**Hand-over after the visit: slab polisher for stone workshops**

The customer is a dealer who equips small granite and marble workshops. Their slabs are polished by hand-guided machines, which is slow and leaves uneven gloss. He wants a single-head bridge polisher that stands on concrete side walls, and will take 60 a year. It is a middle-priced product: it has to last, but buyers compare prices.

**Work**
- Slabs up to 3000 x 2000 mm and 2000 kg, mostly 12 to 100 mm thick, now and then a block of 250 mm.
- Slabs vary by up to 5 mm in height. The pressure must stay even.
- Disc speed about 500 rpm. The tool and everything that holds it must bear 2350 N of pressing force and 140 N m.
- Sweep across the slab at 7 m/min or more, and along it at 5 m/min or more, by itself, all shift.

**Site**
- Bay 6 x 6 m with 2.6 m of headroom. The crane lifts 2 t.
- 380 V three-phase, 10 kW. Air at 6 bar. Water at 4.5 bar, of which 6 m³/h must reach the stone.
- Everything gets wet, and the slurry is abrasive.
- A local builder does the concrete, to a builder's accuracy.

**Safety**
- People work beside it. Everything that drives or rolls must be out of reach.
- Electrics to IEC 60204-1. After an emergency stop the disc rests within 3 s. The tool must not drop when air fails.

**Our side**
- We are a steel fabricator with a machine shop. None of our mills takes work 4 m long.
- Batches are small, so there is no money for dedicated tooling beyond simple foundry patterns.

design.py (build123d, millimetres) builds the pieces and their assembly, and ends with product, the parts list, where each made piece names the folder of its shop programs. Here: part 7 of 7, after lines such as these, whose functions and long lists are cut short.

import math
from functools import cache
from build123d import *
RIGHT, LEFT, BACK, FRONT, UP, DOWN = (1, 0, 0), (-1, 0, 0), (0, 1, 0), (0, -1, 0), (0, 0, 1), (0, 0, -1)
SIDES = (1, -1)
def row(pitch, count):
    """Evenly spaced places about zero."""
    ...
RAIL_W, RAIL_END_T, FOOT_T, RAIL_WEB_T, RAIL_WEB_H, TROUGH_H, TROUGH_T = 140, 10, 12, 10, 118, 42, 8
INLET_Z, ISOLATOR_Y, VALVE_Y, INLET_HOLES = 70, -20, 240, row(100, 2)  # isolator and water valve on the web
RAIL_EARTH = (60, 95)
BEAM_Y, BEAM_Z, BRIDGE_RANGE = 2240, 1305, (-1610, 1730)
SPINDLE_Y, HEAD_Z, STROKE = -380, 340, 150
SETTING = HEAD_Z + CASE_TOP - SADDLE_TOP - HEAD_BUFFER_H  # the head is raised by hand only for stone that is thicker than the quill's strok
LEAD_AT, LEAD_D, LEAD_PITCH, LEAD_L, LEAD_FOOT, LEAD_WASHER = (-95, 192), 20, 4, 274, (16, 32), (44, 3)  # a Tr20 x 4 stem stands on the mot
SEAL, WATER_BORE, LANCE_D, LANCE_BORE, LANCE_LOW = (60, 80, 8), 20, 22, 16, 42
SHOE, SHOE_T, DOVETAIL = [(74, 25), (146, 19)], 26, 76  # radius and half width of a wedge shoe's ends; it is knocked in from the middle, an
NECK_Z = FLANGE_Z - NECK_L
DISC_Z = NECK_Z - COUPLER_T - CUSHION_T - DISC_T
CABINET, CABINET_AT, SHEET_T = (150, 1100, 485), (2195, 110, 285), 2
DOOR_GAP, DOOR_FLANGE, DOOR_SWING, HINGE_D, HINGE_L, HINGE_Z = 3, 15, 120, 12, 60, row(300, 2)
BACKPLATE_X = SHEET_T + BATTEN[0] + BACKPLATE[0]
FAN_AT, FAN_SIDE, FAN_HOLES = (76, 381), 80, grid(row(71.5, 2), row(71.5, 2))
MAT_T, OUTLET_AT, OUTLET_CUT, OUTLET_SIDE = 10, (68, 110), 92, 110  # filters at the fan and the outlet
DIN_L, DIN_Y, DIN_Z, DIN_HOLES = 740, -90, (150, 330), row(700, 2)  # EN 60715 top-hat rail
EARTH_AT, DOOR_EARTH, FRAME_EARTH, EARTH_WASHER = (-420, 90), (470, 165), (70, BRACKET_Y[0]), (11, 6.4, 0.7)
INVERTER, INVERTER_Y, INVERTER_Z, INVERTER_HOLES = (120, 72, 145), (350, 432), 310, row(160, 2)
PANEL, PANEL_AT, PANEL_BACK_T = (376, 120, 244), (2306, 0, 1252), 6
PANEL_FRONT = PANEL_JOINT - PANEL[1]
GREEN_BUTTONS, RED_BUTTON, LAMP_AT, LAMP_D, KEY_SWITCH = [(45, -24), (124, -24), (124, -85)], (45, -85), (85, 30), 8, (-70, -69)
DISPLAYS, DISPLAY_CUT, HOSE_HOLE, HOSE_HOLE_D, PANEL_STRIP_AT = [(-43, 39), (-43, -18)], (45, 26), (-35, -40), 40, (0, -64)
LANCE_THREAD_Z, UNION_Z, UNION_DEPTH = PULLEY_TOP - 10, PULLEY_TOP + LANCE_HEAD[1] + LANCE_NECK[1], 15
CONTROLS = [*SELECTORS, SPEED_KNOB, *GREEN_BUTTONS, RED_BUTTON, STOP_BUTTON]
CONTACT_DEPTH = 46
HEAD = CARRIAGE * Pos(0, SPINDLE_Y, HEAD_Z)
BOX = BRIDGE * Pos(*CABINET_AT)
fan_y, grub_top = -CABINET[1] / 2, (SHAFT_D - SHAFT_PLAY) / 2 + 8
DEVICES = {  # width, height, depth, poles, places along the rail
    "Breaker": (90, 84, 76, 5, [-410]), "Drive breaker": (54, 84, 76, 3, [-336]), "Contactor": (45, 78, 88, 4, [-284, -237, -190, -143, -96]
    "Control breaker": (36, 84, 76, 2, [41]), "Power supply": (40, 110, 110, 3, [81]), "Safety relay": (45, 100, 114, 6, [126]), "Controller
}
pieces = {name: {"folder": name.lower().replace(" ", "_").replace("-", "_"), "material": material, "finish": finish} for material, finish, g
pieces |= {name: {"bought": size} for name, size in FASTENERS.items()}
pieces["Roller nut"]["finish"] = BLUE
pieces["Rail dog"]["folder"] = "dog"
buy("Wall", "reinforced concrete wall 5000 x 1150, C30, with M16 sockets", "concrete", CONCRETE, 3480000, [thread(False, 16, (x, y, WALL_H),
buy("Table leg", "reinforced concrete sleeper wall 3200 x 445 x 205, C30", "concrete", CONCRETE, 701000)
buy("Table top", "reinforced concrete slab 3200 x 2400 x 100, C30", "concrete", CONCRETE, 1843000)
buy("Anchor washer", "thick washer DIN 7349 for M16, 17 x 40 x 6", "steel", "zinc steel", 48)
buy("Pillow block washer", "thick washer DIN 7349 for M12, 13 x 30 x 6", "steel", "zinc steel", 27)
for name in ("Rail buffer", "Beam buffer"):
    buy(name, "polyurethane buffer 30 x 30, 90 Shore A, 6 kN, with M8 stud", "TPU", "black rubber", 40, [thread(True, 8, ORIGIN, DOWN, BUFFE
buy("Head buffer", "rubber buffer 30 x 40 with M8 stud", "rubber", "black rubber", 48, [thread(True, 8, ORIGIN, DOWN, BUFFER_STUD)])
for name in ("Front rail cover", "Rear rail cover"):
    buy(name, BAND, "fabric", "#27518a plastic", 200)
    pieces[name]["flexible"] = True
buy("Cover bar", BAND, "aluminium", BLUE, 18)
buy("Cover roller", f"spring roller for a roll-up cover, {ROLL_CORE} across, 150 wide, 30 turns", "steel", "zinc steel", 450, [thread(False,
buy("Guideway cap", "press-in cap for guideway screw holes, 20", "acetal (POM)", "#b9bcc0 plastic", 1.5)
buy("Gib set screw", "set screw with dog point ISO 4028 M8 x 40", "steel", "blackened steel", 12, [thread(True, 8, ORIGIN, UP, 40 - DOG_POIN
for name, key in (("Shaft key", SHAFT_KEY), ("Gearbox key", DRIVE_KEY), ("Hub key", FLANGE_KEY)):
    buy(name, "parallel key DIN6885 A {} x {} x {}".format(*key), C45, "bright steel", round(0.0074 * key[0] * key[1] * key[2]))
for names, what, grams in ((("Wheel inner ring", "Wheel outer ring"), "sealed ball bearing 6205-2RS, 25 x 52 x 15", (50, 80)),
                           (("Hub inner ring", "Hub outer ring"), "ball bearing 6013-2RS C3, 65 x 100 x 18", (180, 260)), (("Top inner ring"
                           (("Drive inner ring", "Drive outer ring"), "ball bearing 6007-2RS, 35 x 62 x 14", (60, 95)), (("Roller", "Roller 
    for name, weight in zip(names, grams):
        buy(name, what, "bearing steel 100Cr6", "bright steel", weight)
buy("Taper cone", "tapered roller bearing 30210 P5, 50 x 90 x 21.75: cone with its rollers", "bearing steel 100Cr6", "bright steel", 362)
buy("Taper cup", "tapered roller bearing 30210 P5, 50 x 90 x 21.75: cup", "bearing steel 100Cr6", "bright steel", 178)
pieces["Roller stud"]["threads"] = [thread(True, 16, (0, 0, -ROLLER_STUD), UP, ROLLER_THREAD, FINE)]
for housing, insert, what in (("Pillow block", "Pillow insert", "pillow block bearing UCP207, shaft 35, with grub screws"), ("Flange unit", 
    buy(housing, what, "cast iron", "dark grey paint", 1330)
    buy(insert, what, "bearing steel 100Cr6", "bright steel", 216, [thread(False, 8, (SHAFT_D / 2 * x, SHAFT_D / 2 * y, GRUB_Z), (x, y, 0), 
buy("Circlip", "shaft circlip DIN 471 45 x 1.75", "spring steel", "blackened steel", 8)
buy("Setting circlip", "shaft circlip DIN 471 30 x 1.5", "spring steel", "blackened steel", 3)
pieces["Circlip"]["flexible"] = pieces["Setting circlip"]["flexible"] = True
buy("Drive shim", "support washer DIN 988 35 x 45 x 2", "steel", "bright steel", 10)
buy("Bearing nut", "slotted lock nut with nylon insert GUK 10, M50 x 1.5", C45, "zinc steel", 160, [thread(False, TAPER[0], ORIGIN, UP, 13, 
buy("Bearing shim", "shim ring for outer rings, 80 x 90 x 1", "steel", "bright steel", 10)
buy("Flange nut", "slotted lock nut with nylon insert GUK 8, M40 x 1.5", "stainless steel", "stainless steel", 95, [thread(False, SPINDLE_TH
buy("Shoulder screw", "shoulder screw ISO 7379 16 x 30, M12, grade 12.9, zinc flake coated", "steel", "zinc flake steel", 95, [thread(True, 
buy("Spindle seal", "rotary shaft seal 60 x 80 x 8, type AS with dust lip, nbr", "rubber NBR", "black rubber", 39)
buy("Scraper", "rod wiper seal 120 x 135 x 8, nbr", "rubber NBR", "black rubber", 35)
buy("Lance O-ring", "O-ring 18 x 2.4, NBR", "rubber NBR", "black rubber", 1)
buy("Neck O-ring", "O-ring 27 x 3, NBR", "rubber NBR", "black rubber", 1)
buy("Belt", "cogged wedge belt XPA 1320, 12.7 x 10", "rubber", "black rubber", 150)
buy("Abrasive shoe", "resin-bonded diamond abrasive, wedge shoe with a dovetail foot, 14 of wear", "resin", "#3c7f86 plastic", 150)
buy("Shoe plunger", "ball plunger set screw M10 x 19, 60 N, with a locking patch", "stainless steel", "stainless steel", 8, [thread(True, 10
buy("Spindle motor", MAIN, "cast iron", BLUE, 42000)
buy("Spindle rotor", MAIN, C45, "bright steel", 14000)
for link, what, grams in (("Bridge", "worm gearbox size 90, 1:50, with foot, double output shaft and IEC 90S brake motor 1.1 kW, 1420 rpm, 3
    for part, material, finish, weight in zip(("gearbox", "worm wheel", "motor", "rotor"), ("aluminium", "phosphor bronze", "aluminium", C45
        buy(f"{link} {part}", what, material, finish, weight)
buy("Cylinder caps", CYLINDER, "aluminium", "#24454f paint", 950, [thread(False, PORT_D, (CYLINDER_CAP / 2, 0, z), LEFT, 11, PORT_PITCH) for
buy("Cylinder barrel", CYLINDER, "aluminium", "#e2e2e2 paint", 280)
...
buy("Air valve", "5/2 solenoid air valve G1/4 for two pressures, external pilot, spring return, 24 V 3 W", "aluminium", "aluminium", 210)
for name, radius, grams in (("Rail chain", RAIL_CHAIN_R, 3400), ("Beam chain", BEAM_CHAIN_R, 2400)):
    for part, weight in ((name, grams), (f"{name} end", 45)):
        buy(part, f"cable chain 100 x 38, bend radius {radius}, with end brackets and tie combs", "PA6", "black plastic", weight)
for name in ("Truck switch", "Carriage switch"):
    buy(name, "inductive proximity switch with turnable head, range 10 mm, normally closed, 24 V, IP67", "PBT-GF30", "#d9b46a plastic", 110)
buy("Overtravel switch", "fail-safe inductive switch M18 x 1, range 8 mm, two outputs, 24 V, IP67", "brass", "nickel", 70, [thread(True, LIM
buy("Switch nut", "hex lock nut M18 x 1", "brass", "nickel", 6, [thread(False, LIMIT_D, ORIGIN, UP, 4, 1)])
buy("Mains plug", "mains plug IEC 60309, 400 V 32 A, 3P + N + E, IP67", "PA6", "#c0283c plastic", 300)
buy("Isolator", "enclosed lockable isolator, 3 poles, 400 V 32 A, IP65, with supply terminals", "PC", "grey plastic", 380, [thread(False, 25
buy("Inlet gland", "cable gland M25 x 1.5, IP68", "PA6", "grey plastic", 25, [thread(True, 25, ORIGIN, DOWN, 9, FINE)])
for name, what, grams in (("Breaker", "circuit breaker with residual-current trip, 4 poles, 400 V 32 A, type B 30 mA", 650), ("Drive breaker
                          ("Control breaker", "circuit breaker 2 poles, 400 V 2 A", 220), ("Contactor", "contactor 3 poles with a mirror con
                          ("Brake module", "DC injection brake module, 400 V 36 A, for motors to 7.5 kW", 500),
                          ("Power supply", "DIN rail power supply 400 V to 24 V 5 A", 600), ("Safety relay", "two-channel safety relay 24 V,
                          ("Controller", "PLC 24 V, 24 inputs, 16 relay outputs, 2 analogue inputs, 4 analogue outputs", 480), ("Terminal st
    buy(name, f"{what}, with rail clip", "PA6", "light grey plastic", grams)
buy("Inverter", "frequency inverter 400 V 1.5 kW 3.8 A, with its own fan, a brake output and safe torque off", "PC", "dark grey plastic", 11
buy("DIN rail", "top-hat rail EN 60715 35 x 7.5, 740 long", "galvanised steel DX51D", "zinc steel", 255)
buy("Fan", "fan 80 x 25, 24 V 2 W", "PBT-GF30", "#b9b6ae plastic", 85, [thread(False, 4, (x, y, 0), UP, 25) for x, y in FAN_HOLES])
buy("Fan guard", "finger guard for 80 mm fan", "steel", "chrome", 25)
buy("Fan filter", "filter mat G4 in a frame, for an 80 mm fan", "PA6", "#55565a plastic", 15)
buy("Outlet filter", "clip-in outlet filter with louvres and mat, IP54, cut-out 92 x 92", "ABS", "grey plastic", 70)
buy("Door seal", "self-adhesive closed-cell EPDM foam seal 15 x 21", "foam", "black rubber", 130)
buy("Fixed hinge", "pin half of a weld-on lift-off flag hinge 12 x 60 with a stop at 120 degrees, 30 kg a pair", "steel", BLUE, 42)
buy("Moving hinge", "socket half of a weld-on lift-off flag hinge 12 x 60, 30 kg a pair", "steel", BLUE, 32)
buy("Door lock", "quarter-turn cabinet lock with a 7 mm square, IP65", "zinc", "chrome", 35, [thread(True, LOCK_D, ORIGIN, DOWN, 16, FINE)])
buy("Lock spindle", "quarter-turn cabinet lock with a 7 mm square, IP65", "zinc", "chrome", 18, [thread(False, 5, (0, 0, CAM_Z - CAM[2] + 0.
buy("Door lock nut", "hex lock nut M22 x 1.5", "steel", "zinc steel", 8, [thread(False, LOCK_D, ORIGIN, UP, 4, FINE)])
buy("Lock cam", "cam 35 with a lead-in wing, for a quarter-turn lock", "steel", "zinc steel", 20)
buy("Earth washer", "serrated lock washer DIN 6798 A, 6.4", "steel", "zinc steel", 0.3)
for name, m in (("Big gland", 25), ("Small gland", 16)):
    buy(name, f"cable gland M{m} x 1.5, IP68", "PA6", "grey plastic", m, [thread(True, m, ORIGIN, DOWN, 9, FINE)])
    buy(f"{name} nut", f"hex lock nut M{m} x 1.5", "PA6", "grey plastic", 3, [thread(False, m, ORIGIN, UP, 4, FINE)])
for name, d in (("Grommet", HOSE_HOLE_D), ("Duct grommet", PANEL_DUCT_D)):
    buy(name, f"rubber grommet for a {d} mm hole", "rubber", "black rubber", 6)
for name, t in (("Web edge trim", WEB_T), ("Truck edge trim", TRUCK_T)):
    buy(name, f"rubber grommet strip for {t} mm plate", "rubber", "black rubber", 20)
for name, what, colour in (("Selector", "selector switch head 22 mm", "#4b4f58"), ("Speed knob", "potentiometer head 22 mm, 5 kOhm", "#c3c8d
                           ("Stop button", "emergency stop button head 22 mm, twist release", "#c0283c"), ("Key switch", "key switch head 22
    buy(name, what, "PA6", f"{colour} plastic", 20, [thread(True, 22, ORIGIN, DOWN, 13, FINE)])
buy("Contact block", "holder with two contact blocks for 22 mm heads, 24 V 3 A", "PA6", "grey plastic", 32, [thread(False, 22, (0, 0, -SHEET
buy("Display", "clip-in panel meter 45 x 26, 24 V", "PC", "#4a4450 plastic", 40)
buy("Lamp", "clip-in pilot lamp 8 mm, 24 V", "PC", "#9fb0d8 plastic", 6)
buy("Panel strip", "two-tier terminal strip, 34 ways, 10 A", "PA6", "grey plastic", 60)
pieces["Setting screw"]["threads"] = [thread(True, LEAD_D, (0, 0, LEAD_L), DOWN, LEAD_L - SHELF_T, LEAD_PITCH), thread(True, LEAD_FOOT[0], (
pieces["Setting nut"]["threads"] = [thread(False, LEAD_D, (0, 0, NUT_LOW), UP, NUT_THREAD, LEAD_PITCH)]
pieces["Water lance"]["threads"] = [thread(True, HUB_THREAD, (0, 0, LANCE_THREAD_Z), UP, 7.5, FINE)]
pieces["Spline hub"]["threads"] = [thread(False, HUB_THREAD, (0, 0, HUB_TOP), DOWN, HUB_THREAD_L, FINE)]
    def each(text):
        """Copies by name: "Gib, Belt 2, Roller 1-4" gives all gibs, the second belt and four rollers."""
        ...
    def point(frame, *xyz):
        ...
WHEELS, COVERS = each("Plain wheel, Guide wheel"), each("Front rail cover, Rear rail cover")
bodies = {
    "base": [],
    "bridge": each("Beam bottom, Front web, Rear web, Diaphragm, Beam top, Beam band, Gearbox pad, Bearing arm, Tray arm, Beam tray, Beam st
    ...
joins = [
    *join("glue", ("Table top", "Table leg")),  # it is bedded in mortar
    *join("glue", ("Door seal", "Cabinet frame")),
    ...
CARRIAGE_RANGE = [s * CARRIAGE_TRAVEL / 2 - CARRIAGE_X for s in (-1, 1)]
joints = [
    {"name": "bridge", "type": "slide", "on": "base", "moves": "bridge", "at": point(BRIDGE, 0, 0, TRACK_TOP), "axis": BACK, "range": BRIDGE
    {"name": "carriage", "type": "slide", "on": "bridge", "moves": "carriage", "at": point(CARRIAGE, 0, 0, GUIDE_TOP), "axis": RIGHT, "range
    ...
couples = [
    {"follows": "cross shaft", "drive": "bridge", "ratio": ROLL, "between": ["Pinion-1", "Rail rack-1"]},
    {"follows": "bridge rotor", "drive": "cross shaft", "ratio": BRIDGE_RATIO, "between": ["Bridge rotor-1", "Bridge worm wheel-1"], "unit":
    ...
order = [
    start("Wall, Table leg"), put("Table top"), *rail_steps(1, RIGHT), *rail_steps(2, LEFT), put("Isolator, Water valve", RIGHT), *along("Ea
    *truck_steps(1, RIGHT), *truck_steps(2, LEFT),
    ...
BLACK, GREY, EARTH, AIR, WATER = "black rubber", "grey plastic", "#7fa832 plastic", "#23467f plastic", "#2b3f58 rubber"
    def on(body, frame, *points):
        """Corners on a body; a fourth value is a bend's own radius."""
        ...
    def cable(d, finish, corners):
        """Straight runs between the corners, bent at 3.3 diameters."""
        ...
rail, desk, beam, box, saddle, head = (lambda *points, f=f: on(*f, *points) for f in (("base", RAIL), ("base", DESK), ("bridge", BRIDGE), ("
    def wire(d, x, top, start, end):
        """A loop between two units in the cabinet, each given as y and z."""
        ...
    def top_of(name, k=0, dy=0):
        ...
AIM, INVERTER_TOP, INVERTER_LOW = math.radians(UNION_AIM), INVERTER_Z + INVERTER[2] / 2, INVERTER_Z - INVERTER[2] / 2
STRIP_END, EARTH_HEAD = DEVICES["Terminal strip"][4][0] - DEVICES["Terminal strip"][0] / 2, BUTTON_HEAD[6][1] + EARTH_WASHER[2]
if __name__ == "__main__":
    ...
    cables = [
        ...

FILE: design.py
        *[wire(7, x, 400, top_of(*a), top_of(*b)) for x, a, b in ((30, ("Breaker",), ("Contactor",)), (42, ("Contactor",), ("Contactor", 1)), (30, ("Contactor", 1), ("Contactor", 2)), (42, ("Contactor", 2), ("Contactor", 3)),
                                                                   (30, ("Contactor", 3), ("Contactor", 4)), (42, ("Overload relay",), ("Brake module",)))],
        wire(7, 54, 415, top_of("Contactor", 2), top_of("Overload relay")), wire(7, 52, 400, top_of("Contactor", 1, -12), top_of("Drive breaker")), wire(7, 66, 425, top_of("Contactor", 1), top_of("Brake module")),
        wire(5, 38, 435, top_of("Breaker"), top_of("Control breaker")), wire(5, 50, 405, top_of("Control breaker"), top_of("Power supply", 0, -10)),
        wire(4, 42, 410, top_of("Power supply", 0, 10), top_of("Safety relay")), wire(4, 48, 420, top_of("Power supply", 0, 10), top_of("Controller", 0, -40)),
        *[wire(4, 74 + 5 * k, 440, top_of("Safety relay", 0, -15), top_of("Contactor", k, 12)) for k in (0, 1)], wire(4, 88, 410, top_of("Safety relay", 0, -15), top_of("Brake module", 0, 12)),
        wire(5, 22, 425, top_of("Controller", 0, -20), top_of("Contactor", 3, 12)), wire(3, 30, 445, top_of("Controller", 0, -50), top_of("Overload relay", 0, 14)),
        *[wire(4, 84 + 6 * k, 425, top_of("Safety relay", 0, 15), (y, INVERTER_TOP)) for k, y in enumerate(INVERTER_Y)],
        *[wire(7, 59 + 8 * k, 455 + 10 * k, top_of("Drive breaker", 0, -12), (y - 15, INVERTER_TOP)) for k, y in enumerate(INVERTER_Y)],
        *[wire(4, 51, 405 + 10 * k, top_of("Controller", 0, 45 - 15 * k), (y + 15, INVERTER_TOP)) for k, y in enumerate(INVERTER_Y)],
        *[wire(3, x, 472, top_of("Power supply"), (fan_y + MAT_T + 14, FAN_AT[1] + FAN_SIDE / 2)) for x in (81, 85)],
        # earth
        cable(5, EARTH, box((45, STRIP_END, DIN_Z[0]), (45, EARTH_AT[0], DIN_Z[0]), (45, *EARTH_AT), (BACKPLATE_X + EARTH_HEAD, *EARTH_AT))),
        cable(5, EARTH, box((60, STRIP_END + DEVICES["Terminal strip"][0], DOOR_EARTH[1]), (60, 400, DOOR_EARTH[1]), (60, 400, 70), (100, DOOR_EARTH[0], 70)) + on("door", BOX, (100, *DOOR_EARTH), (CABINET[0] - 11.3, *DOOR_EARTH))),
        cable(5, EARTH, box((FRAME_EARTH[0], STRIP_END, 135), (*FRAME_EARTH, 135), (*FRAME_EARTH, SHEET_T + EARTH_HEAD))),
        cable(5, EARTH, rail((28, ISOLATOR_Y + 42, RAIL_EARTH[1]), (28, *RAIL_EARTH), (RAIL_WEB_T / 2 + EARTH_HEAD, *RAIL_EARTH))),
        # in the panel
        *[cable(2.5, GREY, desk((way, -62, -56), (way, -71, -56), (x, -71, z), (x, PANEL_FRONT + CONTACT_DEPTH, z))) for way, (x, z) in zip(row(6, 13), sorted([*CONTROLS, *DISPLAYS, *[(LAMP_AT[0] + 1.5 * s, LAMP_AT[1]) for s in SIDES]]))],
        cable(2.5, GREY, desk((42, -56, KEY_SWITCH[1]), (90, -56, KEY_SWITCH[1]), (110, *KEY_SWITCH), (PANEL[0] / 2 - CONTACT_DEPTH, *KEY_SWITCH))),
        *[cable(3, BLACK, desk((x, y, -52), (x, y, -28), (-198, y, -28), (-206, y, z), *end)) for x, y, z, end in ((-35, -33, -2, [(-281, -33, -2), (-281, -22, -27)]), (-28, -38, 12, [(-291, -38, 12)]))],
    ]

    LOW, SWEEP, ON_SLAB = (SETTING - 20) * 360 / LEAD_PITCH, (-750, 1000), 20 - STROKE  # daily work keeps the head 20 up
    product = {
        "name": "Single-head bridge polisher for stone slabs",
        "yearly": 60,
        "pieces": pieces,
        "bodies": bodies,
        "joins": joins,
        "joints": joints,
        "couples": couples,

        "stops": [
            {"joint": "bridge", "at": BRIDGE_RANGE[0], "between": ["Striker rib-2", "Rail buffer-1"]}, {"joint": "bridge", "at": BRIDGE_RANGE[1], "between": ["Striker rib-1", "Rail buffer-3"]},
            {"joint": "carriage", "at": CARRIAGE_RANGE[0], "between": ["Roller lug-2", "Beam buffer-2"]}, {"joint": "carriage", "at": CARRIAGE_RANGE[1], "between": ["Roller lug-1", "Beam buffer-1"]},
            {"joint": "head", "at": -SETTING, "between": ["Motor shelf-1", "Head buffer-1"]}, {"joint": "head", "at": 0, "between": ["Head plate-1", "Column cap-1"]},
            {"joint": "quill", "at": -STROKE, "between": ["Piston rod-1", "Cylinder caps-1"]}, {"joint": "quill", "at": 0, "between": ["Piston rod-1", "Cylinder caps-1"]},
            {"joint": "door", "at": DOOR_SWING, "between": ["Cabinet door-1", "Fixed hinge-1"]},
        ],
        "slings": [["Rail chain-1", "base", "bridge"], ["Beam chain-1", "bridge", "carriage"], *[[band, "base", "bridge"] for band in COVERS]],
        "drives": [
            {"joint": "bridge", "by": ["Bridge motor-1", "Bridge rotor-1"], "rated": 6600, "peak": 9900, "speed": 100, "brake": True},  # 7.4 N m x 50 x 0.65 on a 36 mm pitch radius
            {"joint": "carriage", "by": ["Carriage motor-1", "Carriage rotor-1"], "rated": 3900, "peak": 5800, "speed": 130},  # 5.1 N m x 40 x 0.7
            {"joint": "quill", "by": ["Cylinder caps-1", "Piston rod-1"], "rated": 1980, "peak": 2350, "speed": 60, "brake": True},  # two cylinders at 6 bar; the brake is a pilot check valve
            {"joint": "spindle", "by": ["Spindle motor-1", "Spindle rotor-1"], "rated": 132, "peak": 290, "speed": 3100},  # 49 N m x 2.8, 518 rpm
        ],
        "tools": [{"on": "Disc-1", "at": point(HEAD, 0, 0, DISC_Z - SHOE_T), "payload_kg": 5}],
        "cables": cables,
        "order": order,
        "show": [
            {"move": {"setting nut": LOW, "carriage": SWEEP[0], "bridge": -800}, "seconds": 1.2},
            {"move": {"quill": ON_SLAB, "spindle": 720}, "seconds": 0.6},
            *[{"move": {"carriage": SWEEP[k % 2], "bridge": -800 + 280 * k, "spindle": 720 + 1440 * k}, "seconds": 1.1, "steady": True} for k in (1, 2, 3)],
            {"move": {"quill": 0, "spindle": 5400}, "seconds": 0.5},
            {"move": {"carriage": 0, "bridge": 1000}, "seconds": 0.9},
        ],
        "carries": [{"on": ["Table top-1"], "newtons": 20000}],
        "stands": False,
        "mounted": each("Wall, Table leg"),  # tied into a footing
        "spec": {"grams": 12200000, "size": [4900, 5200, 2300], "volts": 380, "watts": 10000, "loads": [{"on": "Disc-1", "newtons": 2350, "way": UP}, {"joint": "spindle", "newton_metres": 140}],
                 "flows": [{"of": "water", "bar": 4.5, "in": point(HEAD, 0, 0, UNION_Z - UNION_DEPTH - 8), "out": point(HEAD, 0, 0, NECK_Z), "bore": LANCE_BORE - 1}]},
    }
